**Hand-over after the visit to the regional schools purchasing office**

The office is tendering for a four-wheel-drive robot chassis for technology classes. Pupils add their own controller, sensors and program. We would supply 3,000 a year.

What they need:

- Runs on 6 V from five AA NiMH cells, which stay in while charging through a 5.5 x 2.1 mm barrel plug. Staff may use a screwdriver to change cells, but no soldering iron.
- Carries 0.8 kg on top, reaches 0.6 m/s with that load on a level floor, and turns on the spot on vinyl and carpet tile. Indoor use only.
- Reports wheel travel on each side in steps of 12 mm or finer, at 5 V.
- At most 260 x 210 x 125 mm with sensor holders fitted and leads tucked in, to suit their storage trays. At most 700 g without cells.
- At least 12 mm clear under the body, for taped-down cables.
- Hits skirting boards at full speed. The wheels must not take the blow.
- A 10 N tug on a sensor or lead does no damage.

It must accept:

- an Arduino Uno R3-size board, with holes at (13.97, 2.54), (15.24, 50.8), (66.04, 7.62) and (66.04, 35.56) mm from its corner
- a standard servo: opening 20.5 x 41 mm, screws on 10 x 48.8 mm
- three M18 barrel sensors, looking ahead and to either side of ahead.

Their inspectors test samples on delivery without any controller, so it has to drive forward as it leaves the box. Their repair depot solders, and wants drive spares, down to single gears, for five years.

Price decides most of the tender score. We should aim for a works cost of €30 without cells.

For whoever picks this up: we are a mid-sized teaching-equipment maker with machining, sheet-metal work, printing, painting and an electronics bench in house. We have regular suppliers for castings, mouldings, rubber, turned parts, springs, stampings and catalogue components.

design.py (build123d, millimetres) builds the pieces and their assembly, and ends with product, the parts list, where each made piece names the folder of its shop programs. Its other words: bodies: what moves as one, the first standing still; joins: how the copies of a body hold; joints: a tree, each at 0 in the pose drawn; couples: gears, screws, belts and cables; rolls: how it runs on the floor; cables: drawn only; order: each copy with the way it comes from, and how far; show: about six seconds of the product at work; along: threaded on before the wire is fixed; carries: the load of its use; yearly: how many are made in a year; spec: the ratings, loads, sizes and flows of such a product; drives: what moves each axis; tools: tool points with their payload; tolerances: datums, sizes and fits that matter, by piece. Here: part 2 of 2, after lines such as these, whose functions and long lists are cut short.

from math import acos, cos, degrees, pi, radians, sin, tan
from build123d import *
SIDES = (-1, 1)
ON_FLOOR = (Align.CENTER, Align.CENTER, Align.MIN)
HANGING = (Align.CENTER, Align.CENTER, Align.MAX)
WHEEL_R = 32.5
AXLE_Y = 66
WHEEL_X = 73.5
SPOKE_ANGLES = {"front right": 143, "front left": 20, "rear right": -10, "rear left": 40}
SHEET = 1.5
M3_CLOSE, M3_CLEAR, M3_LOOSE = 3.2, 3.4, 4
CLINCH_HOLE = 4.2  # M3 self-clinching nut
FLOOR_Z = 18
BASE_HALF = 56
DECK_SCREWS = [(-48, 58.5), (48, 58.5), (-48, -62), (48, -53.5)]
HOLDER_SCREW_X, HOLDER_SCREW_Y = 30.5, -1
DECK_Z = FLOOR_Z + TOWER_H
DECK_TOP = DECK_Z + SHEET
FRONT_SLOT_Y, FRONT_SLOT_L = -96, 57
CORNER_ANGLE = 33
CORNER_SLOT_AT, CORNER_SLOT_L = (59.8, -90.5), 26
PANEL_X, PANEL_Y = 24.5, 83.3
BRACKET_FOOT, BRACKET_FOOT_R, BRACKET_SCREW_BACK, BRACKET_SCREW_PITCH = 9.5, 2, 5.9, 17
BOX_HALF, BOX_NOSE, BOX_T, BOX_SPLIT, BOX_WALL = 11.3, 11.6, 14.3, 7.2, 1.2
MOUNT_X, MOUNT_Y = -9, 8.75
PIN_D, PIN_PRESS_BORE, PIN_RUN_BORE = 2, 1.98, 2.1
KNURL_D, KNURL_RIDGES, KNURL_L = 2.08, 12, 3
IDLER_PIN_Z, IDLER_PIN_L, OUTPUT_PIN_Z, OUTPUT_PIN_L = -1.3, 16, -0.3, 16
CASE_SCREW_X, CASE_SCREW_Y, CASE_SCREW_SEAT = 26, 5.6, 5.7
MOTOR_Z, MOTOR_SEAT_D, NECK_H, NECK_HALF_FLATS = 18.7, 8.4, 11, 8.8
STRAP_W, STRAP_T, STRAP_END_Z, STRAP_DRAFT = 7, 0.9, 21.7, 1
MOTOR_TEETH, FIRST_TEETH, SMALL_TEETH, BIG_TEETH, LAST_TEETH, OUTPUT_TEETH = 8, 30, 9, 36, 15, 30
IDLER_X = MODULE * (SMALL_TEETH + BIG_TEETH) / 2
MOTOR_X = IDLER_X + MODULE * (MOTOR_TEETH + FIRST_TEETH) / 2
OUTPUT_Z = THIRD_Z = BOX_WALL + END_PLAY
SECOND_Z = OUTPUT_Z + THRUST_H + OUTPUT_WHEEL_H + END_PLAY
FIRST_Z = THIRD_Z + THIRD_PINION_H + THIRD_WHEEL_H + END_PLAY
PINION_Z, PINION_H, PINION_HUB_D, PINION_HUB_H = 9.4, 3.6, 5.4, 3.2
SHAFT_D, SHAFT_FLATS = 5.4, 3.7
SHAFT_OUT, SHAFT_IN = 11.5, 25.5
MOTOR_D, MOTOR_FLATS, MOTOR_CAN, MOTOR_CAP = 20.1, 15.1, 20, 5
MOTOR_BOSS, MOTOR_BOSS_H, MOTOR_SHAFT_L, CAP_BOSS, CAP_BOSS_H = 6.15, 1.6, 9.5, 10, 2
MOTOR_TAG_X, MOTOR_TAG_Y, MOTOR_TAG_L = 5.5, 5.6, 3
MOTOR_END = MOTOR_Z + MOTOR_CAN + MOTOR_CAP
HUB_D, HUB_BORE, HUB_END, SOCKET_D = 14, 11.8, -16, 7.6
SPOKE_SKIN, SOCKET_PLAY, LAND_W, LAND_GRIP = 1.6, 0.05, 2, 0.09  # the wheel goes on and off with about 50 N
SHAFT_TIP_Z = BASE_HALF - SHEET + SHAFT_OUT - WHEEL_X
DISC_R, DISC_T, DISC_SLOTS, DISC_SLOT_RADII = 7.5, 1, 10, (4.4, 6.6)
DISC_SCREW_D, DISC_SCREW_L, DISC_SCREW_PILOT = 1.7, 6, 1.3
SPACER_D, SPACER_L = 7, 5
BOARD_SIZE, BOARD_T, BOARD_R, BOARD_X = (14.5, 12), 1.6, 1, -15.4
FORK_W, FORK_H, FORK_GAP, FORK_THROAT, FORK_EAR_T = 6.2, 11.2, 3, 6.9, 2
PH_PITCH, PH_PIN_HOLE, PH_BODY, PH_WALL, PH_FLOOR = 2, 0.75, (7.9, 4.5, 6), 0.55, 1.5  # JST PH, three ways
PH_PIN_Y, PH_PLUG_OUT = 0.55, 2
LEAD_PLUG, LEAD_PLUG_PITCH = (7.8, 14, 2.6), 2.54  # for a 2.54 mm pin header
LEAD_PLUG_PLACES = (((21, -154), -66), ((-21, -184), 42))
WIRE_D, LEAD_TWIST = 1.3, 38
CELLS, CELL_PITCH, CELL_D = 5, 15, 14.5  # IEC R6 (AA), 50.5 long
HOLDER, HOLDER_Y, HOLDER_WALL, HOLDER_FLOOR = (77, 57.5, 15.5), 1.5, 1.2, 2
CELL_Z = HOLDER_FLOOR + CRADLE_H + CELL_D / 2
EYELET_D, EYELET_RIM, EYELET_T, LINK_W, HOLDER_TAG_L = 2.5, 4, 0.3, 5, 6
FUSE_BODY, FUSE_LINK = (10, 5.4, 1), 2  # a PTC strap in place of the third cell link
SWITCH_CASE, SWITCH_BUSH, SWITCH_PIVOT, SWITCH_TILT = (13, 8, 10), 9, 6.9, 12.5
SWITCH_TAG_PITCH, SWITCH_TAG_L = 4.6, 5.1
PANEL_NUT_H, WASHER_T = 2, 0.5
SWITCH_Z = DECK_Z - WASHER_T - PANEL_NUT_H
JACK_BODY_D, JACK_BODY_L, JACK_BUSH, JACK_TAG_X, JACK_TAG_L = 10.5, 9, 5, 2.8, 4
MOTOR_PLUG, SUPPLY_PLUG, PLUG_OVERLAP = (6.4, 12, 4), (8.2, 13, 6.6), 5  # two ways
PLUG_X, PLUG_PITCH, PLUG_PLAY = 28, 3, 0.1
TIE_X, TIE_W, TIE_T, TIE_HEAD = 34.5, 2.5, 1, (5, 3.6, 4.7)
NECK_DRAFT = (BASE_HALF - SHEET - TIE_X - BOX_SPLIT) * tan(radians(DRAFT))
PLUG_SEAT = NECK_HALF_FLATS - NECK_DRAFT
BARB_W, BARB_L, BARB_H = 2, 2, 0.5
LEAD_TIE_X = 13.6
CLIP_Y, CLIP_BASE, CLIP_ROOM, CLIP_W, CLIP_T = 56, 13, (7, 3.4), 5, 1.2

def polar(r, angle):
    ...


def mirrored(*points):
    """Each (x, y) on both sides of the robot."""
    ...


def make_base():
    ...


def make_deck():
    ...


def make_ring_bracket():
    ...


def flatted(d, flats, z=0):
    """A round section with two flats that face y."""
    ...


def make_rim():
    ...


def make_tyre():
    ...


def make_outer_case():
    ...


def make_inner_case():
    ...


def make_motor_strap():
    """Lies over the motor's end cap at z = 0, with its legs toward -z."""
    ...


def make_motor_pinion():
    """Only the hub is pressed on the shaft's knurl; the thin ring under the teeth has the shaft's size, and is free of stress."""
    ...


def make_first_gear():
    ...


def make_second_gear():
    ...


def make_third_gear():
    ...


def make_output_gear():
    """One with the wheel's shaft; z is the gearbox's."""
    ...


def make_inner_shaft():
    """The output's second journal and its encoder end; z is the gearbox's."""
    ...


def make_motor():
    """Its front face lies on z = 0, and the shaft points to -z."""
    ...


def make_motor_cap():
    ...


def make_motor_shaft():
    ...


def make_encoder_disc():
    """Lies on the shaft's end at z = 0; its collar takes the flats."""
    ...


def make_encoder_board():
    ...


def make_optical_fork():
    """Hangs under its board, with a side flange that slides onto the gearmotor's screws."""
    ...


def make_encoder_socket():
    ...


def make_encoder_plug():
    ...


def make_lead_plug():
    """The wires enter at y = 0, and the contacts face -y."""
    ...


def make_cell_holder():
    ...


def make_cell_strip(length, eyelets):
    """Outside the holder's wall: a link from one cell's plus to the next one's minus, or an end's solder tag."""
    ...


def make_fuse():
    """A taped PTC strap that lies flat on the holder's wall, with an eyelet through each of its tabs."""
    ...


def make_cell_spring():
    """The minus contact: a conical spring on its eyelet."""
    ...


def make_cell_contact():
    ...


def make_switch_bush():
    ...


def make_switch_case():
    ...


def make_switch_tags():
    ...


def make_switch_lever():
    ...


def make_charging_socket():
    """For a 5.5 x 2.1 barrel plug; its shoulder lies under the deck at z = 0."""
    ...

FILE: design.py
def plug_body(play=0):
    width, length, height = MOTOR_PLUG
    with BuildPart() as body:
        Box(width + play, length, height + play, align=(Align.CENTER, Align.MAX, Align.CENTER))
        chamfer(body.edges().filter_by(Axis.Y).group_by(Axis.Z)[-1], 1)  # the key
    return body.part


def make_motor_plug():
    top = MOTOR_PLUG[2] / 2
    with BuildPart() as plug:
        add(plug_body())
        with BuildSketch(Plane.YZ):  # the catch, with its ramp
            Polygon((-BARB_L - 1, top), (-1, top), (-BARB_L - 1, top + BARB_H), align=None)
        extrude(amount=BARB_W / 2, both=True)
    return plug.part


def tie_round(bundle, head_y):
    """Drawn tight, with its tail cut off."""
    with BuildPart() as tie:
        with BuildSketch():
            offset(bundle, TIE_T)
            add(bundle, mode=Mode.SUBTRACT)
        extrude(amount=TIE_W / 2, both=True)
        with Locations((0, head_y)):
            Box(*TIE_HEAD, align=(Align.CENTER, Align.MIN if head_y > 0 else Align.MAX, Align.CENTER))
    return tie.part


def make_cable_tie():
    """Releasable; it parks a socket on a gearmotor's neck."""
    r, corner = BOX_HALF - NECK_DRAFT, Vector(SUPPLY_PLUG[0] / 2, PLUG_SEAT + SUPPLY_PLUG[2])
    touch = corner.normalized().rotate(Axis.Z, -degrees(acos(r / corner.length))) * r
    with BuildSketch() as bundle:
        add(flatted(2 * r, 2 * PLUG_SEAT))
        Polygon((touch.X, touch.Y), (corner.X, corner.Y), (-corner.X, corner.Y), (-touch.X, touch.Y), align=None)
    return tie_round(bundle.sketch, corner.Y)


def make_lead_tie():
    """Holds a motor's wires on its end cap, so that no pull reaches the solder tags."""
    leg, flat = BOX_HALF - 0.2 + STRAP_T, MOTOR_FLATS / 2
    half = [(6.7, -flat), (leg, -STRAP_W / 2), (leg, STRAP_W / 2), (MOTOR_TAG_X + WIRE_D / 2, flat + WIRE_D)]
    with BuildSketch() as bundle:
        Polygon(*half, *[(-x, y) for x, y in half[::-1]], align=None)
    return tie_round(bundle.sketch, -flat)


def make_loom_clip():
    """Stuck under the deck at z = 0; its finger takes the pull off the tags of switch and charging socket."""
    width, height = CLIP_ROOM
    with BuildPart() as clip:
        Box(CLIP_BASE, CLIP_BASE, CLIP_T, align=HANGING)
        with BuildSketch(Plane.XZ):
            with Locations((0, -CLIP_T - height / 2)):
                RectangleRounded(width + 2 * CLIP_T, height + 2 * CLIP_T, CLIP_T)
                Rectangle(width, height, mode=Mode.SUBTRACT)
            with Locations(((width + CLIP_T) / 2, -CLIP_T - 0.5)):
                Rectangle(CLIP_T, 1, mode=Mode.SUBTRACT)
        extrude(amount=CLIP_W / 2, both=True)
    return clip.part


def make_supply_socket():
    with BuildPart() as socket:
        with Locations((0, -PLUG_OVERLAP)):
            Box(*SUPPLY_PLUG, align=(Align.CENTER, Align.MIN, Align.CENTER))
        add(plug_body(PLUG_PLAY), mode=Mode.SUBTRACT)
        with Locations((0, -1 - BARB_L / 2)):
            Box(BARB_W + 2 * PLUG_PLAY, BARB_L + PLUG_PLAY, SUPPLY_PLUG[2], align=ON_FLOOR, mode=Mode.SUBTRACT)
    return socket.part


# ---------------------------------------------------------------- standard parts

def cross_recess(z, size):
    with BuildPart() as recess:
        with Locations((0, 0, z)):
            Cone(size / 6, size / 2, size / 2, align=HANGING)
        with BuildSketch(Plane.XY.offset(z)):
            Rectangle(size, size / 4)
            Rectangle(size / 4, size)
        extrude(amount=-size, mode=Mode.INTERSECT)
    return recess.part


def make_pan_screw(d, length, head_d, head_h, point=0.35):
    with BuildPart() as screw:
        Cylinder(head_d / 2, head_h, align=ON_FLOOR)
        fillet(screw.edges().group_by(Axis.Z)[-1], 0.6 * head_h)
        Cylinder(d / 2, length, align=HANGING)
        chamfer(screw.edges().group_by(Axis.Z)[0], point)
        add(cross_recess(head_h, d), mode=Mode.SUBTRACT)
    return screw.part


def make_countersunk_screw(length):
    with BuildPart() as screw:
        Cone(1.5, 3.36, 1.86, align=HANGING)
        Cylinder(1.5, length, align=HANGING)
        chamfer(screw.edges().group_by(Axis.Z)[0], 0.3)
        with BuildSketch():
            RegularPolygon(1, 6, major_radius=False)
        extrude(amount=-1.1, mode=Mode.SUBTRACT)
    return screw.part


def make_nut(d, flats, height):
    with BuildPart() as nut:
        Cylinder(flats / 2 / cos(pi / 6), height, align=ON_FLOOR)
        chamfer(nut.edges().filter_by(GeomType.CIRCLE), 0.06 * flats)
        with BuildSketch():
            RegularPolygon(flats / 2 - 0.01, 6, major_radius=False)
            Circle(d / 2, mode=Mode.SUBTRACT)
        extrude(amount=height, mode=Mode.INTERSECT)
    return nut.part


def make_lock_nut():
    with BuildPart() as nut:
        add(make_nut(3, 5.5, 2.4))
        Cylinder(2.6, 4, align=ON_FLOOR)
        fillet(nut.edges().group_by(Axis.Z)[-1], 0.5)
        Hole(1.5, 4)
    return nut.part


def make_clinch_nut():
    with BuildPart() as nut:
        Cylinder(3.15, 1.5, align=ON_FLOOR)
        Cylinder(CLINCH_HOLE / 2, 0.9, align=HANGING)
        Hole(1.5, 2)
    return nut.part


def make_sleeve(bore, d, length):
    with BuildPart() as sleeve:
        Cylinder(d / 2, length, align=ON_FLOOR)
        Hole(bore / 2, length)
    return sleeve.part


def make_pin(length, knurls=()):
    """With a straight knurl from each z of knurls."""
    with BuildPart() as pin:
        Cylinder(PIN_D / 2, length, align=ON_FLOOR)
        chamfer(pin.edges().filter_by(GeomType.CIRCLE), 0.2)
        for z in knurls:
            with BuildSketch(Plane.XY.offset(z)):
                with PolarLocations(KNURL_D / 2 - 0.2, KNURL_RIDGES):
                    RegularPolygon(0.2, 4)
            extrude(amount=KNURL_L)
    return pin.part


# ---------------------------------------------------------------- places

FLIP = Rot(X=180)
CORNERS = {"front right": (-1, -1), "front left": (1, -1), "rear right": (-1, 1), "rear left": (1, 1)}
BOXES = [Plane((sx * (BASE_HALF - SHEET), sy * AXLE_Y, WHEEL_R), (0, -sy, 0), (-sx, 0, 0)).location for sx, sy in CORNERS.values()]


def meshing(angle, count, mate, toward):
    """The angle of a gear with mate teeth, which lies in the direction toward from one of count teeth."""
    return toward + 180 + (180 - count * (angle - toward)) / mate


OUTPUTS, THIRDS, SECONDS, FIRSTS, ROTORS = [], [], [], [], []
for box, output_angle in zip(BOXES, SPOKE_ANGLES.values()):
    third_angle = meshing(output_angle, OUTPUT_TEETH, LAST_TEETH, 0)
    second_angle = meshing(third_angle, BIG_TEETH, SMALL_TEETH, 180)
    first_angle = meshing(second_angle, BIG_TEETH, SMALL_TEETH, 0)
    OUTPUTS.append(box * Rot(Z=output_angle))
    THIRDS.append(box * Pos(IDLER_X, 0, THIRD_Z) * Rot(Z=third_angle))
    SECONDS.append(box * Pos(0, 0, SECOND_Z) * Rot(Z=second_angle))
    FIRSTS.append(box * Pos(IDLER_X, 0, FIRST_Z) * Rot(Z=first_angle))
    ROTORS.append(box * Pos(MOTOR_X, 0) * Rot(Z=meshing(first_angle, FIRST_TEETH, MOTOR_TEETH, 0)))
WHEELS = [output * Pos(0, 0, BASE_HALF - SHEET - WHEEL_X) * FLIP for output in OUTPUTS]
MOUNTS = [box * Pos(MOUNT_X, s * MOUNT_Y) for box in BOXES for s in SIDES]
ENCODERS = [box * Plane((BOARD_X, 0, SHAFT_IN + DISC_T / 2), (0, 0, 1), (-1, 0, 0)).location for box in BOXES[:2]]
LEAD_PLUGS = [Pos(*at) * Rot(Z=angle) for at, angle in LEAD_PLUG_PLACES]
BRACKETS = [Pos(0, FRONT_SLOT_Y, DECK_TOP)] + [Pos(s * CORNER_SLOT_AT[0], CORNER_SLOT_AT[1], DECK_TOP) * Rot(Z=s * CORNER_ANGLE) for s in SIDES]
BRACKET_SCREWS = [bracket * Pos(s * BRACKET_SCREW_PITCH / 2, 0) for bracket in BRACKETS for s in SIDES]
HOLDER_PLACE = Pos(0, HOLDER_Y, FLOOR_Z + SHEET)
HOLDER_SCREWS = mirrored((HOLDER_SCREW_X, HOLDER_SCREW_Y))
SWITCH, JACK = Pos(PANEL_X, PANEL_Y, SWITCH_Z), Pos(-PANEL_X, PANEL_Y, DECK_Z)
MOTOR_Y = AXLE_Y - MOTOR_X
PARKED = [CORNERS[corner] for corner in ("front right", "front left", "rear right")]
*PLUGS, BATTERY_PLUG = [Pos(sx * PLUG_X, sy * MOTOR_Y, WHEEL_R + PLUG_SEAT + SUPPLY_PLUG[2] / 2) * Rot(Z=-90 * sx) for sx, sy in PARKED]
TIES = [Plane.YZ.location * Pos(sy * MOTOR_Y, WHEEL_R, sx * TIE_X) for sx, sy in PARKED]
LEAD_TIES = [Plane.YZ.location * Pos(sy * MOTOR_Y, WHEEL_R, sx * LEAD_TIE_X) for sx, sy in CORNERS.values()]


def cell_end(cell, end):
    """The inside of the holder's front (-1) or rear (1) wall, on a cell's axis."""
    return HOLDER_PLACE * Pos((cell - (CELLS - 1) / 2) * CELL_PITCH, end * (HOLDER[1] / 2 - HOLDER_WALL), CELL_Z) * Rot(X=end * 90)


MINUS_TAG, PLUS_TAG = cell_end(0, -1) * Rot(Z=180), cell_end(CELLS - 1, 1) * Rot(Z=90)
LINKS = [cell_end(k, -1 if k % 2 else 1) for k in range(CELLS - 1)]
FUSE = LINKS.pop(FUSE_LINK)


def point(place, x=0, y=0, z=0):
    return (place * Pos(x, y, z)).position


def cable(d, colour, *points):
    path = Spline(*points)
    through = [["base", [round(v, 2) for v in p], [round(v, 3) for v in path % path.param_at_point(p)]] for p in map(Vector, points)]
    return {"d": d, "finish": colour + " plastic", "through": through}


def encoder_lead(board, plug, way):
    """Three wires, twisted along the way from an encoder to its plug."""
    mouth = BOARD_T + PH_BODY[2] + PH_PLUG_OUT
    path = Spline(point(board, 0, 0, mouth), *way, point(plug, 0, 0, LEAD_PLUG[2] / 2))
    steps = round(6 * path.length / LEAD_TWIST)
    wires = []
    for k, colour in enumerate(("#1fa37c", RED, "black")):
        twist, across = [], Vector(0, 0, 1)
        for step in range(2, steps - 1):
            along = path % (step / steps)
            across = along.cross(across).cross(along).normalized()
            twist.append(path @ (step / steps) + across.rotate(Axis((0, 0, 0), along), 60 * step + 120 * k) * 0.6 * WIRE_D)
        start = [point(board, (k - 1) * PH_PITCH, PH_PIN_Y, mouth + z) for z in (0, 4)]
        end = [point(plug, (1 - k) * LEAD_PLUG_PITCH, y, LEAD_PLUG[2] / 2) for y in (4, 0)]
        wires.append(cable(WIRE_D, colour, *start, *twist, *end))
    return wires


def twin_lead(starts, way, ends):
    """A red and a black wire, twisted along the way between their loose ends."""
    path = Spline(*way)
    turns = round(path.length / LEAD_TWIST)
    steps, frames, across = 8 * turns, [], starts[0][-1] - starts[1][-1]
    for step in range(steps + 1):
        along = path % (step / steps)
        across = along.cross(across).cross(along).normalized()
        frames.append((path @ (step / steps), Axis((0, 0, 0), along), across))
    twist = 360 * turns + across.get_signed_angle(along.cross(ends[0][-1] - ends[1][-1]).cross(along), along)
    offsets = [(at, across.rotate(axis, twist * step / steps) * 0.53 * WIRE_D) for step, (at, axis, across) in enumerate(frames)]
    return [cable(WIRE_D, colour, *start, *[at + aside * pole for at, aside in offsets], *end[::-1]) for (pole, colour), start, end in zip(POLES, starts, ends)]


def onward(start, side, steps):
    """A wire's loose end: from its terminal by steps, whose x points outward on that side."""
    return [start, *[start + Vector(side * x, y, z) for x, y, z in steps]]


def motor_ends(corner, lane=0):
    """From a motor's tags under its lead tie and up. The left motors face the other way, so their poles are crossed."""
    (side, end), ends = CORNERS[corner], []
    for pole, _ in POLES:
        tag = point(BOXES[list(CORNERS).index(corner)], MOTOR_X - side * pole * MOTOR_TAG_X, MOTOR_TAG_Y, MOTOR_END + MOTOR_TAG_L)
        y = tag.Y - end * side * pole * lane * (WIRE_D + 0.1)
        under_tie = Vector(side * (LEAD_TIE_X - TIE_W / 2), y, WHEEL_R + (MOTOR_FLATS + WIRE_D) / 2)
        climb = [Vector(side * x, y, z) for x, z in CLIMB] if tag.Z < WHEEL_R else []
        ends.append([tag, *climb, *onward(under_tie, side, MOTOR_ENDS[lane])])
    return ends


def plug_ends(place, y, steps):
    """From the two contacts of a plug (y < 0) or its socket, by steps in the plug's frame."""
    return [[point(place, x - pole * PLUG_PITCH / 2, y + dy, z) for x, dy, z in ((0, 0, 0), *steps)] for pole, _ in POLES]


def motor_wires(side):
    """One side's loom, soldered on the bench: the lead feeds the rear motor, and a link the front one. Both lie beside the cell holder."""
    front, rear = (f"{end} {'left' if side > 0 else 'right'}" for end in ("front", "rear"))
    lead, link = ([(side * x, y, z) for x, y, z in way] for way in (MOTOR_LEAD_WAY, MOTOR_LINK_WAY))
    plug = plug_ends(PLUGS[side > 0], -MOTOR_PLUG[1], [(0, -3, 0)])
    return twin_lead(motor_ends(rear, 1), lead, plug) + twin_lead(motor_ends(rear), link, motor_ends(front))


def supply_wires():
    """The holder's two leads, and the deck's loom."""
    charge, common, run = (point(SWITCH, k * SWITCH_TAG_PITCH, 0, -SWITCH_CASE[2] - SWITCH_TAG_L) for k in (-1, 0, 1))
    sleeve, pin = (point(JACK, s * JACK_TAG_X, 0, -JACK_BODY_L - JACK_TAG_L) for s in SIDES)
    plus, minus = (point(tag, HOLDER_TAG_L + LINK_W / 2, 0, -HOLDER_WALL - EYELET_T) for tag in (PLUS_TAG, MINUS_TAG))
    back = SUPPLY_PLUG[1] - PLUG_OVERLAP
    clip = [[(s * CLIP_ROOM[0] / 4.4, CLIP_Y + y, DECK_Z - CLIP_T - CLIP_ROOM[1] / 2) for y in (CLIP_W, 0, -CLIP_W)] for s in SIDES]
    holder = zip(POLES, (plus, minus), HOLDER_WAYS, plug_ends(BATTERY_PLUG, back, [(0, 3, 0.2)]))
    battery_ends, supply_ends = ([onward(tag, 1, steps) for tag, steps in zip((live, sleeve), ways)] for live, ways in zip((common, run), TAG_ENDS))
    return [
        *[cable(WIRE_D, colour, tag, *way, *end[::-1]) for (_, colour), tag, way, end in holder],
        *twin_lead(battery_ends, clip[0] + BATTERY_WAY, plug_ends(BATTERY_PLUG, -MOTOR_PLUG[1], [(0, -3, 0)])),
        cable(WIRE_D, RED, charge, charge - Vector(4, -1, 3), (0, 85, 52), pin - Vector(-4, -1, 4), pin),
        *twin_lead(supply_ends, clip[1] + SUPPLY_WAY, plug_ends(PLUGS[0], back, [(0, 4, 0.7), (0, 7.5, 4)])),
        *twin_lead(plug_ends(PLUGS[0], back, [(0, 3.5, 1.8), (-0.5, 5.5, 6)]), JUMPER_WAY, plug_ends(PLUGS[1], back, [(0, 3.5, 1.8), (0.5, 5.5, 6)])),
    ]


# The wires' ways under the deck
RED = "#c8282d"
POLES = ((1, RED), (-1, "black"))
CLIMB = ((6.6, 32), (7.7, 37.8))
MOTOR_ENDS = (((TIE_W, 0, 0), (6, 0, 1), (9, 0, 4.6), (10.4, 0, 9)), ((TIE_W, 0, 0), (5.8, 0, 1.3), (8, 0, 5.6), (8.8, 0, 12)))
MOTOR_LINK_WAY = [(30, 39.5, 55), (35, 33, 53.5), (40, 23, 46), (42.5, 11, 39), (43, 0, 37), (42.5, -11, 39), (40, -23, 46), (35, -33, 53.5), (30, -39.5, 55)]
MOTOR_LEAD_WAY = [(25, 44, 59), (33, 40, 61), (41, 31, 55), (45.5, 17, 42), (47, 0, 36), (46, -16, 40), (42, -29, 50), (35, -39, 58), (29, -49, 58.5), (22, -59, 53), (12, -63, 48), (4.5, -58, 45.5), (3.5, -51.5, 44.8), (7.5, -46.5, 44.6)]
HOLDER_WAYS = (
    [(28.5, 31, 41.3), (24, 31.5, 42.5), (12, 31.5, 39.5), (-12, 31.5, 39), (-30, 31.8, 40), (-39, 32.3, 43), (-45, 36, 45.5), (-43.8, 42, 45.6)],
    [(-43, -25.5, 27.5), (-48, -17, 22.5), (-51.5, 0, 21), (-51.5, 17, 27), (-51, 31, 42), (-49, 41, 46.5), (-44.5, 45.8, 45.8)],
)
TAG_ENDS = (
    ([(-3, -4, -1), (-13, -11, 3), (-24, -15, 12)], [(3, -4, -1), (13, -11, 2), (22, -16.5, 7.5)]),
    ([(-2, -5, -1), (-13, -13, 5), (-23, -17.5, 12.5)], [(3, -3, -3), (17, -7, -3), (28, -14.5, 3.5)]),
)
BATTERY_WAY = [(-4, 41, 70), (-10, 27, 65), (-10, 15, 58), (-3, 13, 53), (2, 24, 50), (2, 37, 47), (-2, 44, 45), (-8, 45.2, 44.5)]
SUPPLY_WAY = [(8, 42, 70), (26, 38, 67), (36, 22, 64), (27, 4, 62), (10, -10, 61), (3, -21, 58), (-4, -30, 52.5), (-10, -38, 51), (-17, -43.5, 54.5), (-22, -45, 61), (-30, -44.5, 66.5), (-39, -44.5, 66), (-44, -45, 60), (-45, -45.2, 53.5)]
JUMPER_WAY = [(-41, -49, 55), (-36, -56, 59), (-22, -62, 59), (0, -63, 56), (22, -62, 59), (36, -56, 59), (41, -49, 55)]
LEAD_WAYS = (
    [(-25, -100, 32.5), (-22, -114, 32), (-20, -130, 31.5), (-16, -140, 32), (-5, -142, 33), (6, -133, 35), (18, -116, 37), (35, -101, 40), (51, -97, 39),
     (62, -101, 34), (69, -101, 26), (71, -100, 18), (69, -107, 12.5), (65, -121, 8), (57, -137, 4), (47, -140, 2.2), (35, -147, 1.8)],
    [(25, -101, 32), (21, -115, 30), (20, -127, 28), (11, -135, 27), (-3, -136, 26.5), (-23, -128, 26), (-46, -114, 25), (-61, -104, 25),
     (-71, -100.5, 23), (-77, -100, 16), (-80, -107, 9), (-75, -122, 5), (-67, -142, 3), (-60, -158, 2), (-43, -167, 2), (-29, -175, 1.8)],
)

if __name__ == "__main__":
    bracket, rim, tyre = make_ring_bracket(), make_rim(), make_tyre()
    outer_case, inner_case, strap = make_outer_case(), make_inner_case(), make_motor_strap()
    pinion, first_gear, second_gear, third_gear = make_motor_pinion(), make_first_gear(), make_second_gear(), make_third_gear()
    output_gear, inner_shaft = make_output_gear(), make_inner_shaft()
    idler_pin, output_pin = make_pin(IDLER_PIN_L), make_pin(OUTPUT_PIN_L, [0.5, OUTPUT_PIN_L - KNURL_L - 0.5])
    motor, motor_cap, motor_shaft = make_motor(), make_motor_cap(), make_motor_shaft()
    disc, board, fork, spacer = make_encoder_disc(), make_encoder_board(), make_optical_fork(), make_sleeve(M3_CLOSE, SPACER_D, SPACER_L)
    socket, encoder_plug, lead_plug = make_encoder_socket(), make_encoder_plug(), make_lead_plug()
    spring, contact, motor_plug, supply_socket = make_cell_spring(), make_cell_contact(), make_motor_plug(), make_supply_socket()
    deck_screw, bracket_screw, motor_screw, encoder_screw = (make_pan_screw(3, length, 5.6, 2.4) for length in (6, 8, 25, 30))
    case_screw, disc_screw = make_pan_screw(2.2, 6.5, 4.2, 1.8, 0.8), make_pan_screw(DISC_SCREW_D, DISC_SCREW_L, 4, 1.4, 0.6)
    holder_screw, tie, lead_tie = make_countersunk_screw(6), make_cable_tie(), make_lead_tie()
    link, holder_tag = make_cell_strip(CELL_PITCH, 2), make_cell_strip(HOLDER_TAG_L, 1)
    nut, lock_nut, clinch_nut = make_nut(3, 5.5, 2.4), make_lock_nut(), make_clinch_nut()
    switch_nut, switch_washer = make_nut(6, 8, PANEL_NUT_H), make_sleeve(6.2, 10.5, WASHER_T)
    assembly = Compound(children=[
        Pos(0, 0, FLOOR_Z) * make_base(),  # Base-1
        Pos(0, 0, DECK_Z) * make_deck(),  # Deck-1
        *[place * bracket for place in BRACKETS],  # Ring bracket
        *[place * rim for place in WHEELS],  # Rim
        *[place * tyre for place in WHEELS],  # Tyre
        *[box * outer_case for box in BOXES],  # Outer case
        *[box * inner_case for box in BOXES],  # Inner case
        *[box * Pos(MOTOR_X, 0, MOTOR_END) * strap for box in BOXES],  # Motor strap
        *[place * Pos(0, 0, PINION_Z) * pinion for place in ROTORS],  # Motor pinion
        *[place * first_gear for place in FIRSTS],  # First gear
        *[place * second_gear for place in SECONDS],  # Second gear
        *[place * third_gear for place in THIRDS],  # Third gear
        *[place * output_gear for place in OUTPUTS],  # Output gear
        *[place * inner_shaft for place in OUTPUTS],  # Inner shaft
        *[place * Pos(0, 0, OUTPUT_PIN_Z) * output_pin for place in OUTPUTS],  # Output pin
        *[box * Pos(IDLER_X, 0, IDLER_PIN_Z) * idler_pin for box in BOXES],  # Idler pin
        *[box * Pos(MOTOR_X, 0, MOTOR_Z) * motor for box in BOXES],  # Motor
        *[box * Pos(MOTOR_X, 0, MOTOR_Z + MOTOR_CAN) * motor_cap for box in BOXES],  # Motor cap
        *[place * Pos(0, 0, MOTOR_Z - MOTOR_SHAFT_L) * motor_shaft for place in ROTORS],  # Motor shaft
        *[box * Pos(CASE_SCREW_X, s * CASE_SCREW_Y, CASE_SCREW_SEAT) * FLIP * case_screw for box in BOXES for s in SIDES],  # Case screw
        *[place * Pos(0, 0, -SHEET) * FLIP * encoder_screw for place in MOUNTS[:4]],  # Encoder screw
        *[place * Pos(0, 0, -SHEET) * FLIP * motor_screw for place in MOUNTS[4:]],  # Motor screw
        *[place * Pos(0, 0, BOX_T + (SPACER_L + FORK_EAR_T) * (k < 4)) * nut for k, place in enumerate(MOUNTS)],  # Motor nut
        *[place * Pos(0, 0, BOX_T) * spacer for place in MOUNTS[:4]],  # Spacer
        *[place * Pos(0, 0, SHAFT_IN) * disc for place in OUTPUTS[:2]],  # Encoder disc
        *[place * Pos(0, 0, SHAFT_IN + DISC_T) * disc_screw for place in OUTPUTS[:2]],  # Disc screw
        *[place * board for place in ENCODERS],  # Encoder board
        *[place * fork for place in ENCODERS],  # Optical fork
        *[place * Pos(0, 0, BOARD_T) * socket for place in ENCODERS],  # Encoder socket
        *[place * Pos(0, 0, BOARD_T + PH_FLOOR) * encoder_plug for place in ENCODERS],  # Encoder plug
        *[place * lead_plug for place in LEAD_PLUGS],  # Lead plug
        HOLDER_PLACE * make_cell_holder(),  # Cell holder-1
        *[cell_end(k, 1 if k % 2 else -1) * spring for k in range(CELLS)],  # Minus contact
        *[cell_end(k, -1 if k % 2 else 1) * contact for k in range(CELLS)],  # Plus contact
        *[place * link for place in LINKS],  # Cell link
        *[place * holder_tag for place in (MINUS_TAG, PLUS_TAG)],  # Holder tag
        FUSE * make_fuse(),  # Fuse-1

        *[Pos(x, y, FLOOR_Z + SHEET + HOLDER_FLOOR) * holder_screw for x, y in HOLDER_SCREWS],  # Holder screw
        *[Pos(x, y, DECK_Z - SHEET) * FLIP * clinch_nut for x, y in DECK_SCREWS],  # Clinch nut
        *[Pos(x, y, FLOOR_Z) * FLIP * clinch_nut for x, y in HOLDER_SCREWS],  # Clinch nut
        *[Pos(x, y, DECK_TOP) * deck_screw for x, y in DECK_SCREWS],  # Deck screw
        *[place * Pos(0, 0, SHEET) * bracket_screw for place in BRACKET_SCREWS],  # Bracket screw
        *[place * Pos(0, 0, -SHEET) * FLIP * lock_nut for place in BRACKET_SCREWS],  # Bracket nut
        SWITCH * make_switch_bush(),  # Switch bush-1
        SWITCH * make_switch_case(),  # Switch case-1
        SWITCH * make_switch_tags(),  # Switch tags-1
        SWITCH * Pos(0, 0, SWITCH_PIVOT) * Rot(Y=SWITCH_TILT) * make_switch_lever(),  # Switch lever-1
        *[Pos(PANEL_X, PANEL_Y, z) * switch_nut for z in (SWITCH_Z, DECK_TOP + WASHER_T)],  # Switch nut
        *[Pos(PANEL_X, PANEL_Y, z) * switch_washer for z in (DECK_Z - WASHER_T, DECK_TOP)],  # Switch washer
        JACK * make_charging_socket(),  # Charging socket-1
        JACK * Pos(0, 0, SHEET) * make_nut(8, 10, PANEL_NUT_H + WASHER_T),  # Socket nut-1
        *[place * motor_plug for place in PLUGS],  # Motor plug
        *[place * supply_socket for place in PLUGS],  # Supply socket
        BATTERY_PLUG * motor_plug,  # Deck plug-1
        BATTERY_PLUG * supply_socket,  # Battery socket-1
        *[place * tie for place in TIES],  # Cable tie
        *[place * lead_tie for place in LEAD_TIES],  # Lead tie
        Pos(0, CLIP_Y, DECK_Z) * make_loom_clip(),  # Loom clip-1
    ])


# ---------------------------------------------------------------- product

def copies(name, *numbers):
    return [f"{name}-{n}" for n in numbers]


def put(names, way, travel=30):
    return {"put": names, "from": list(way), "travel": travel}


def over_lever(name, z, way=1):
    """From z along the switch's bush to its end, then along its tilted lever."""
    rise, across = polar(way * 20, SWITCH_TILT)
    return {"put": [name], "path": [[0, 0, way * (SWITCH_Z + SWITCH_BUSH - z)], [across, 0, rise]]}


def made(folder, material, finish, **more):
    return {"folder": folder, "material": material, "finish": finish, **more}


def bought(name, material, finish, grams, **more):
    return {"bought": name, "material": material, "finish": finish, "grams": grams, **more}


def thread(male, d, z0, z1, pitch=0.75):
    return [{"male": male, "d": d, "pitch": pitch, "from": [0, 0, z0], "to": [0, 0, z1]}]


UP, DOWN, FORWARD = (0, 0, 1), (0, 0, -1), (0, -1, 0)
ALUMINIUM, ACETAL, BLACK, YELLOW = "aluminium 5052-H32", "acetal (POM)", "#1c2326 paint", "#f2df12 plastic"
MOTOR_NAME = "brushed DC motor 130, 6 V, 24000 rpm, stall 1.2 A, knurled shaft 2 x 9.5"
HOLDER_NAME = "battery holder 5 x AA, 77 x 57.5 x 15.5, leads, 6 V, with resettable fuse (holds 2.6 A, trips at 5.8 A)"
PLUG_NAME, SOCKET_NAME = (f"latching wire {half}, 2 ways, 3 mm pitch, 5 A" for half in ("plug", "socket"))
SWITCH_NAME = "toggle switch M6, on-on, SPDT, 6 A 125 V"
STAGES = (  # body, its gear, the gear that it drives, their ratio, its axis
    ("third gear", "Third gear", "Output gear", OUTPUT_TEETH / LAST_TEETH, IDLER_X),
    ("second gear", "Second gear", "Third gear", BIG_TEETH / SMALL_TEETH, 0),
    ("first gear", "First gear", "Second gear", BIG_TEETH / SMALL_TEETH, IDLER_X),
    ("rotor", "Motor pinion", "First gear", FIRST_TEETH / MOTOR_TEETH, MOTOR_X),
)

bodies, joints, couples, drives = {"base": ["Base-1"]}, [], [], []
joins = [[f"Clinch nut-{n}", "Base-1", "press"] for n in range(1, 7)]  # set before the powder coat, with their threads plugged
order = [
    {"put": ["Base-1"]},
    {"put": copies("Clinch nut", 1, 3), "path": [[0, 0, -4], [20, 0, 0], [0, 0, 20]]},
    {"put": copies("Clinch nut", 2, 4), "path": [[0, 0, -4], [-20, 0, 0], [0, 0, 20]]},
    put(copies("Clinch nut", 5, 6), DOWN, 10),
    put(["Cell holder-1", *copies("Minus contact", *range(1, CELLS + 1)), *copies("Plus contact", *range(1, CELLS + 1)), *copies("Cell link", *range(1, CELLS - 1)), "Fuse-1", *copies("Holder tag", 1, 2)], UP, 70),
    put(copies("Holder screw", 1, 2), UP, 70),
]
for n, (corner, (sx, sy)) in enumerate(CORNERS.items(), 1):
    wheel, inward, outward, front = f"{corner} wheel", (-sx, 0, 0), (sx, 0, 0), sy < 0
    both = (2 * n - 1, 2 * n)
    bodies[wheel] = [f"{name}-{n}" for name in ("Rim", "Tyre", "Output gear", "Output pin", "Inner shaft") + ("Encoder disc", "Disc screw") * front]
    joints.append({"name": wheel, "type": "hinge", "on": "base", "moves": wheel, "at": list(point(BOXES[n - 1])), "axis": [1, 0, 0]})
    drives.append({"joint": wheel, "by": [f"Motor-{n}", f"Motor shaft-{n}"], "rated": 0.05, "peak": 0.17, "speed": 1200})
    driven = wheel
    for stage, gear, mate, ratio, x in STAGES:
        body = f"{corner} {stage}"
        bodies[body] = [f"{gear}-{n}"] + [f"Motor shaft-{n}"] * (stage == "rotor")
        joints.append({"name": body, "type": "hinge", "on": "base", "moves": body, "at": list(point(BOXES[n - 1], x)), "axis": [1, 0, 0]})
        couples.append({"follows": body, "drive": driven, "ratio": -ratio, "between": [f"{gear}-{n}", f"{mate}-{n}"]})
        driven = body
    joins += [[f"{a}-{n}", f"{b}-{n}", how] for a, b, how in (
        ("Output pin", "Output gear", "press"), ("Inner shaft", "Output pin", "press"), ("Motor pinion", "Motor shaft", "press"),
        ("Idler pin", "Outer case", "press"), ("Idler pin", "Inner case", "press"), ("Motor strap", "Inner case", "snap"),
        ("Lead tie", "Motor cap", "tie"), ("Rim", "Output gear", "press"), ("Tyre", "Rim", "press"),
    )]  # the tyre is stretched over the rim's lips
    order += [
        {"group": f"{corner} motor", "steps": [{"put": [f"Motor-{n}", f"Motor cap-{n}", f"Motor shaft-{n}"]}, put([f"Motor pinion-{n}"], outward, 10)]},
        {"group": f"{corner} gearmotor", "steps": [
            {"put": [f"Outer case-{n}"]},
            *[put([f"{name}-{n}"], inward) for name in ("Idler pin", "Output gear", "Output pin", "Third gear", "Second gear", "First gear", "Inner shaft", "Inner case")],
            put(copies("Case screw", *both), outward),
            put([f"@{corner} motor"], inward),
            put([f"Motor strap-{n}"], inward),
            {"put": [f"Lead tie-{n}"], "in_place": "tied"},
            *[put([f"{name}-{n}"], inward) for name in ("Encoder disc", "Disc screw") * front],
        ]},
        {"put": [f"@{corner} gearmotor"], "path": [[-sx * (SHAFT_OUT + 1), 0, 0], [0, sy * 26, 0], [0, 0, 60]]},
        put(copies("Encoder screw", *both) if front else copies("Motor screw", *[k - 4 for k in both]), outward, 40),
    ]
    if front:  # gearmotor, spacers and encoder hang on the two screws until the nuts are on
        joins += [[f"Optical fork-{n}", f"Encoder board-{n}", "solder"], [f"Encoder socket-{n}", f"Encoder board-{n}", "solder"], [f"Encoder plug-{n}", f"Encoder socket-{n}", "press"]]  # the plug is held by its contacts' grip
        order += [
            {"group": f"{corner} encoder", "steps": [{"put": [f"Encoder board-{n}"]}, put([f"Encoder socket-{n}"], FORWARD, 10), put([f"Optical fork-{n}"], (0, 1, 0), 10)]},
            put(copies("Spacer", *both), inward, 20),
            {"put": [f"@{corner} encoder"], "path": [[0, -15, 0], [0, 0, 60]]},
        ]
    order += [
        {"put": copies("Motor nut", *both), "path": [[-sx * 14, 0, 0], [0, 0, 60]]} if not front else put(copies("Motor nut", *both), inward, 20),
        {"group": wheel, "steps": [{"put": [f"Rim-{n}"]}, put([f"Tyre-{n}"], outward)]},
        put([f"@{wheel}"], outward),
    ]
bodies["switch lever"] = ["Switch lever-1"]
joints.append({"name": "power switch", "type": "hinge", "on": "base", "moves": "switch lever", "at": list(point(SWITCH, z=SWITCH_PIVOT)), "axis": [0, 1, 0],
               "range": [-2 * SWITCH_TILT, 0], "holds_by": ["Switch lever-1", "Switch bush-1"]})  # held by the switch's own spring past centre
joins.append(["Loom clip-1", "Deck-1", "glue"])
for tag, contact_copy in (("Holder tag-1", "Minus contact-1"), ("Holder tag-2", f"Plus contact-{CELLS}")):
    joins += [[tag, contact_copy, "crimp"], [contact_copy, "Cell holder-1", "crimp"]]  # a rolled eyelet
for n, (plug, wire_socket) in enumerate((("Motor plug-1", "Supply socket-1"), ("Motor plug-2", "Supply socket-2"), ("Deck plug-1", "Battery socket-1")), 1):
    joins += [[plug, wire_socket, "snap"], [f"Cable tie-{n}", wire_socket, "tie"], [f"Cable tie-{n}", f"Inner case-{n}", "tie"]]
order += [
    put(copies("Encoder plug", 1, 2), FORWARD),
    put(copies("Lead plug", 1, 2), UP),
    put(["Battery socket-1"], UP, 40),
    {"put": ["Cable tie-3"], "in_place": "tied"},
    {"group": "deck", "steps": [
        {"put": ["Deck-1"]},
        put(copies("Ring bracket", 1, 2, 3), UP),
        put(copies("Bracket screw", *range(1, 7)), UP, 40),
        put(copies("Bracket nut", *range(1, 7)), DOWN),
        {"group": "switch", "steps": [{"put": ["Switch bush-1", "Switch case-1", "Switch tags-1", "Switch lever-1"]}, over_lever("Switch nut-1", SWITCH_Z), over_lever("Switch washer-1", DECK_Z - WASHER_T)]},
        over_lever("@switch", DECK_Z, -1),
        over_lever("Switch washer-2", DECK_TOP),
        over_lever("Switch nut-2", DECK_TOP + WASHER_T),
        put(["Charging socket-1"], DOWN),
        put(["Socket nut-1"], UP),
        put(["Loom clip-1"], DOWN),  # the deck's loom is soldered and clipped in on the bench
    ]},
    put(copies("Supply socket", 1, 2), UP, 40),
    {"put": copies("Cable tie", 1, 2), "in_place": "tied"},
    *[{"put": [plug], "path": [[-sx * 2 * PLUG_OVERLAP, 0, 0], [0, 0, 40]]} for plug, (sx, _) in zip(("Motor plug-1", "Motor plug-2", "Deck plug-1"), PARKED)],
    put(["@deck"], UP, 40),
    put(copies("Deck screw", 1, 2, 3, 4), UP),
]

product = {
    "name": "4WD robot chassis with encoders",
    "yearly": 3000,
    "pieces": {
        "Base": made("base", ALUMINIUM, BLACK),
        "Deck": made("deck", ALUMINIUM, BLACK),
        "Ring bracket": made("ring_bracket", ALUMINIUM, BLACK),
        "Rim": made("rim", "ABS", YELLOW),
        "Tyre": made("tyre", "rubber NR", "black rubber"),
        "Outer case": made("outer_case", "ABS", YELLOW),
        "Inner case": made("inner_case", "ABS", YELLOW),
        "Motor strap": made("motor_strap", "PP", "clear", flexible=True),
        "Motor pinion": made("motor_pinion", ACETAL, "white plastic"),
        "First gear": made("first_gear", ACETAL, "white plastic"),
        "Second gear": made("second_gear", ACETAL, "white plastic"),
        "Third gear": made("third_gear", ACETAL, "white plastic"),
        "Output gear": made("output_gear", ACETAL, "white plastic"),
        "Inner shaft": made("inner_shaft", ACETAL, "white plastic"),
        "Encoder disc": made("encoder_disc", "ABS", "dark grey plastic"),
        "Encoder board": made("encoder_board", "FR4", "black plastic"),
        "Output pin": bought(f"knurled pin 2 x {OUTPUT_PIN_L}, both ends knurled, hardened", "hardened shaft steel", "steel", 0.4),
        "Idler pin": {"bought": f"ISO2338 2x{IDLER_PIN_L}"},
        "Motor": bought(MOTOR_NAME, "steel", "zinc steel", 14.5),
        "Motor cap": bought(MOTOR_NAME, "nylon", "black plastic", 1.8),
        "Motor shaft": bought(MOTOR_NAME, "steel", "steel", 0.8),
        "Case screw": {"bought": "TAPPING 2.2x6.5"},
        "Disc screw": bought("tapping screw for plastics 1.7 x 6, wide pan head", "steel", "blackened steel", 0.2, threads=thread(True, DISC_SCREW_D, 0, -DISC_SCREW_L, -0.6)),
        "Encoder screw": {"bought": "ISO7045 M3x30"},  # with a locking patch
        "Motor screw": {"bought": "ISO7045 M3x25"},  # with a locking patch
        "Deck screw": {"bought": "ISO7045 M3x6"},  # with a locking patch
        "Bracket screw": {"bought": "ISO7045 M3x8"},
        "Holder screw": {"bought": "ISO10642 M3x6", "finish": "zinc steel"},  # with a locking patch
        "Motor nut": {"bought": "ISO4032 M3"},
        "Bracket nut": {"bought": "ISO10511 M3"},
        "Clinch nut": {"bought": "CLINCH M3", "finish": "blackened steel"},
        "Spacer": bought("round spacer M3 x 5, bore 3.2, outside 7, nylon", "nylon", "white plastic", 0.2),
        "Optical fork": bought("slotted photo-interrupter with side flange, gap 3, LED 20 mA", "PC", "black plastic", 1.2),
        "Encoder socket": bought("JST PH header B3B-PH-K, 3 ways, 2 A", "nylon", "white plastic", 0.2),
        "Encoder plug": bought("JST PH plug PHR-3 with contacts, 2 A", "nylon", "white plastic", 0.2),
        "Lead plug": bought("crimp plug for a pin header 1x3, 2.54 mm pitch", "nylon", "black plastic", 0.5),  # in use it sits on the user's controller
        "Cell holder": bought(HOLDER_NAME, "PP", "black plastic", 14),
        "Minus contact": bought(HOLDER_NAME, "spring steel", "nickel plated", 0.5),
        "Plus contact": bought(HOLDER_NAME, "steel", "nickel plated", 0.2),
        "Cell link": bought(HOLDER_NAME, "steel", "nickel plated", 0.2),
        "Holder tag": bought(HOLDER_NAME, "steel", "nickel plated", 0.1),
        "Fuse": bought(HOLDER_NAME, "nickel", "tinned", 0.3),
        "Switch bush": bought(SWITCH_NAME, "brass", "nickel plated", 1.8, threads=thread(True, 6, 0, SWITCH_BUSH)),
        "Switch case": bought(SWITCH_NAME, "thermoset plastic", "#b01828 plastic", 1.2),
        "Switch tags": bought(SWITCH_NAME, "brass", "tinned", 0.2),
        "Switch lever": bought(SWITCH_NAME, "brass", "chrome", 0.9),
        "Switch nut": bought("panel nut M6 x 0.75, 8 across flats", "brass", "nickel plated", 0.4, threads=thread(False, 6, 0, PANEL_NUT_H)),
        "Switch washer": bought("washer 6.2 x 10.5 x 0.5", "steel", "nickel plated", 0.2),
        "Charging socket": bought("DC barrel socket, panel 5.5 x 2.1, M8, 12 V 3 A", "brass", "nickel plated", 4.5, threads=thread(True, 8, 0, JACK_BUSH)),
        "Socket nut": bought("panel nut M8 x 0.75, 10 across flats", "brass", "nickel plated", 0.7, threads=thread(False, 8, 0, PANEL_NUT_H + WASHER_T)),
        "Motor plug": bought(PLUG_NAME, "nylon", "black plastic", 0.4),
        "Deck plug": bought(PLUG_NAME, "nylon", "black plastic", 0.4),
        "Supply socket": bought(SOCKET_NAME, "nylon", "black plastic", 0.5),
        "Battery socket": bought(SOCKET_NAME, "nylon", "black plastic", 0.5),
        "Cable tie": bought("releasable cable tie 2.5 x 100, nylon, 80 N", "pa66", "black plastic", 0.3, flexible=True),
        "Lead tie": bought("cable tie 2.5 x 100, nylon, 80 N", "pa66", "black plastic", 0.3, flexible=True),
        "Loom clip": bought("self-adhesive cable clip 13 x 13, nylon", "pa66", "black plastic", 0.3),
    },
    "bodies": bodies,
    "joins": joins,
    "joints": joints,
    "couples": couples,
    "drives": drives,
    "tools": [{"on": "Deck-1", "at": [0, 0, DECK_TOP], "payload_kg": 0.8}],
    "carries": [{"on": ["Deck-1"], "newtons": 8}],
    "rolls": {"along": list(FORWARD), "wheels": [[f"{corner} wheel", f"Tyre-{n}"] for n, corner in enumerate(CORNERS, 1)]},
    # Motor rail: 5 x AA NiMH (the user's), 6 V, 1.8 A at rated load, 4.8 A with all four motors stalled; wires 22 AWG, plugs 5 A.
    #   Cells, with the fuse between two of them -> battery socket -> deck plug -> the switch's middle tag; minus is the charging socket's sleeve.
    #   Run: switch -> supply lead (250 long) -> both supply sockets -> each side's motor plug -> motor lead (210 long) -> its two motors in parallel (2.4 A).
    #   The left pair is wired the other way round, so that all four wheels roll forward.
    #   Charge: switch -> the charging socket's pin. This position cuts all drives: it is the stop.
    #   The kit is sold without a controller, so sockets and plugs are parked mated, for a first run straight ahead. With their two ties opened
    #   they pull up through the cable slots above them, and each lead reaches over 100 mm beyond its slot: to any edge of a board on the Uno holes.
    #   There the supply sockets feed the user's controller and its two H-bridges (2.4 A each), which take the motor plugs
    #   The fuse is for shorts; the H-bridges limit a jammed motor's current. No wire ties the deck to the base: it unplugs and is laid aside.
    # Encoder rail: 5 V, 15 mA each, from the user's controller through the lead plugs; green signal, red plus, black minus; 20 edges a turn.
    "cables": [
        *supply_wires(),
        *[wire for side in SIDES for wire in motor_wires(side)],
        *[wire for lead in zip(ENCODERS, LEAD_PLUGS, LEAD_WAYS) for wire in encoder_lead(*lead)],
    ],
    "order": order,
    "show": [
        {"move": {"power switch": -2 * SWITCH_TILT}, "seconds": 0.5},
        {"move": {"roll": 400}, "seconds": 5},  # reversing and steering take the user's H-bridges
        {"move": {"power switch": 0}, "seconds": 0.5},
    ],
    "tolerances": {  # only the lands' grip keeps a wheel on, so both faces are gauged about their drawn sizes
        "Rim": {"features": [{"at": [(SHAFT_D - LAND_GRIP) / 2, 0, (HUB_END + SHAFT_TIP_Z) / 2], "size": "JS11"}]},
        "Output gear": {"features": [{"at": [SHAFT_D / 2, 0, -SHAFT_OUT / 2], "size": "js11"}]},
    },
    "spec": {"grams": 631, "volts": 6, "size": [185, None, 110]},
}
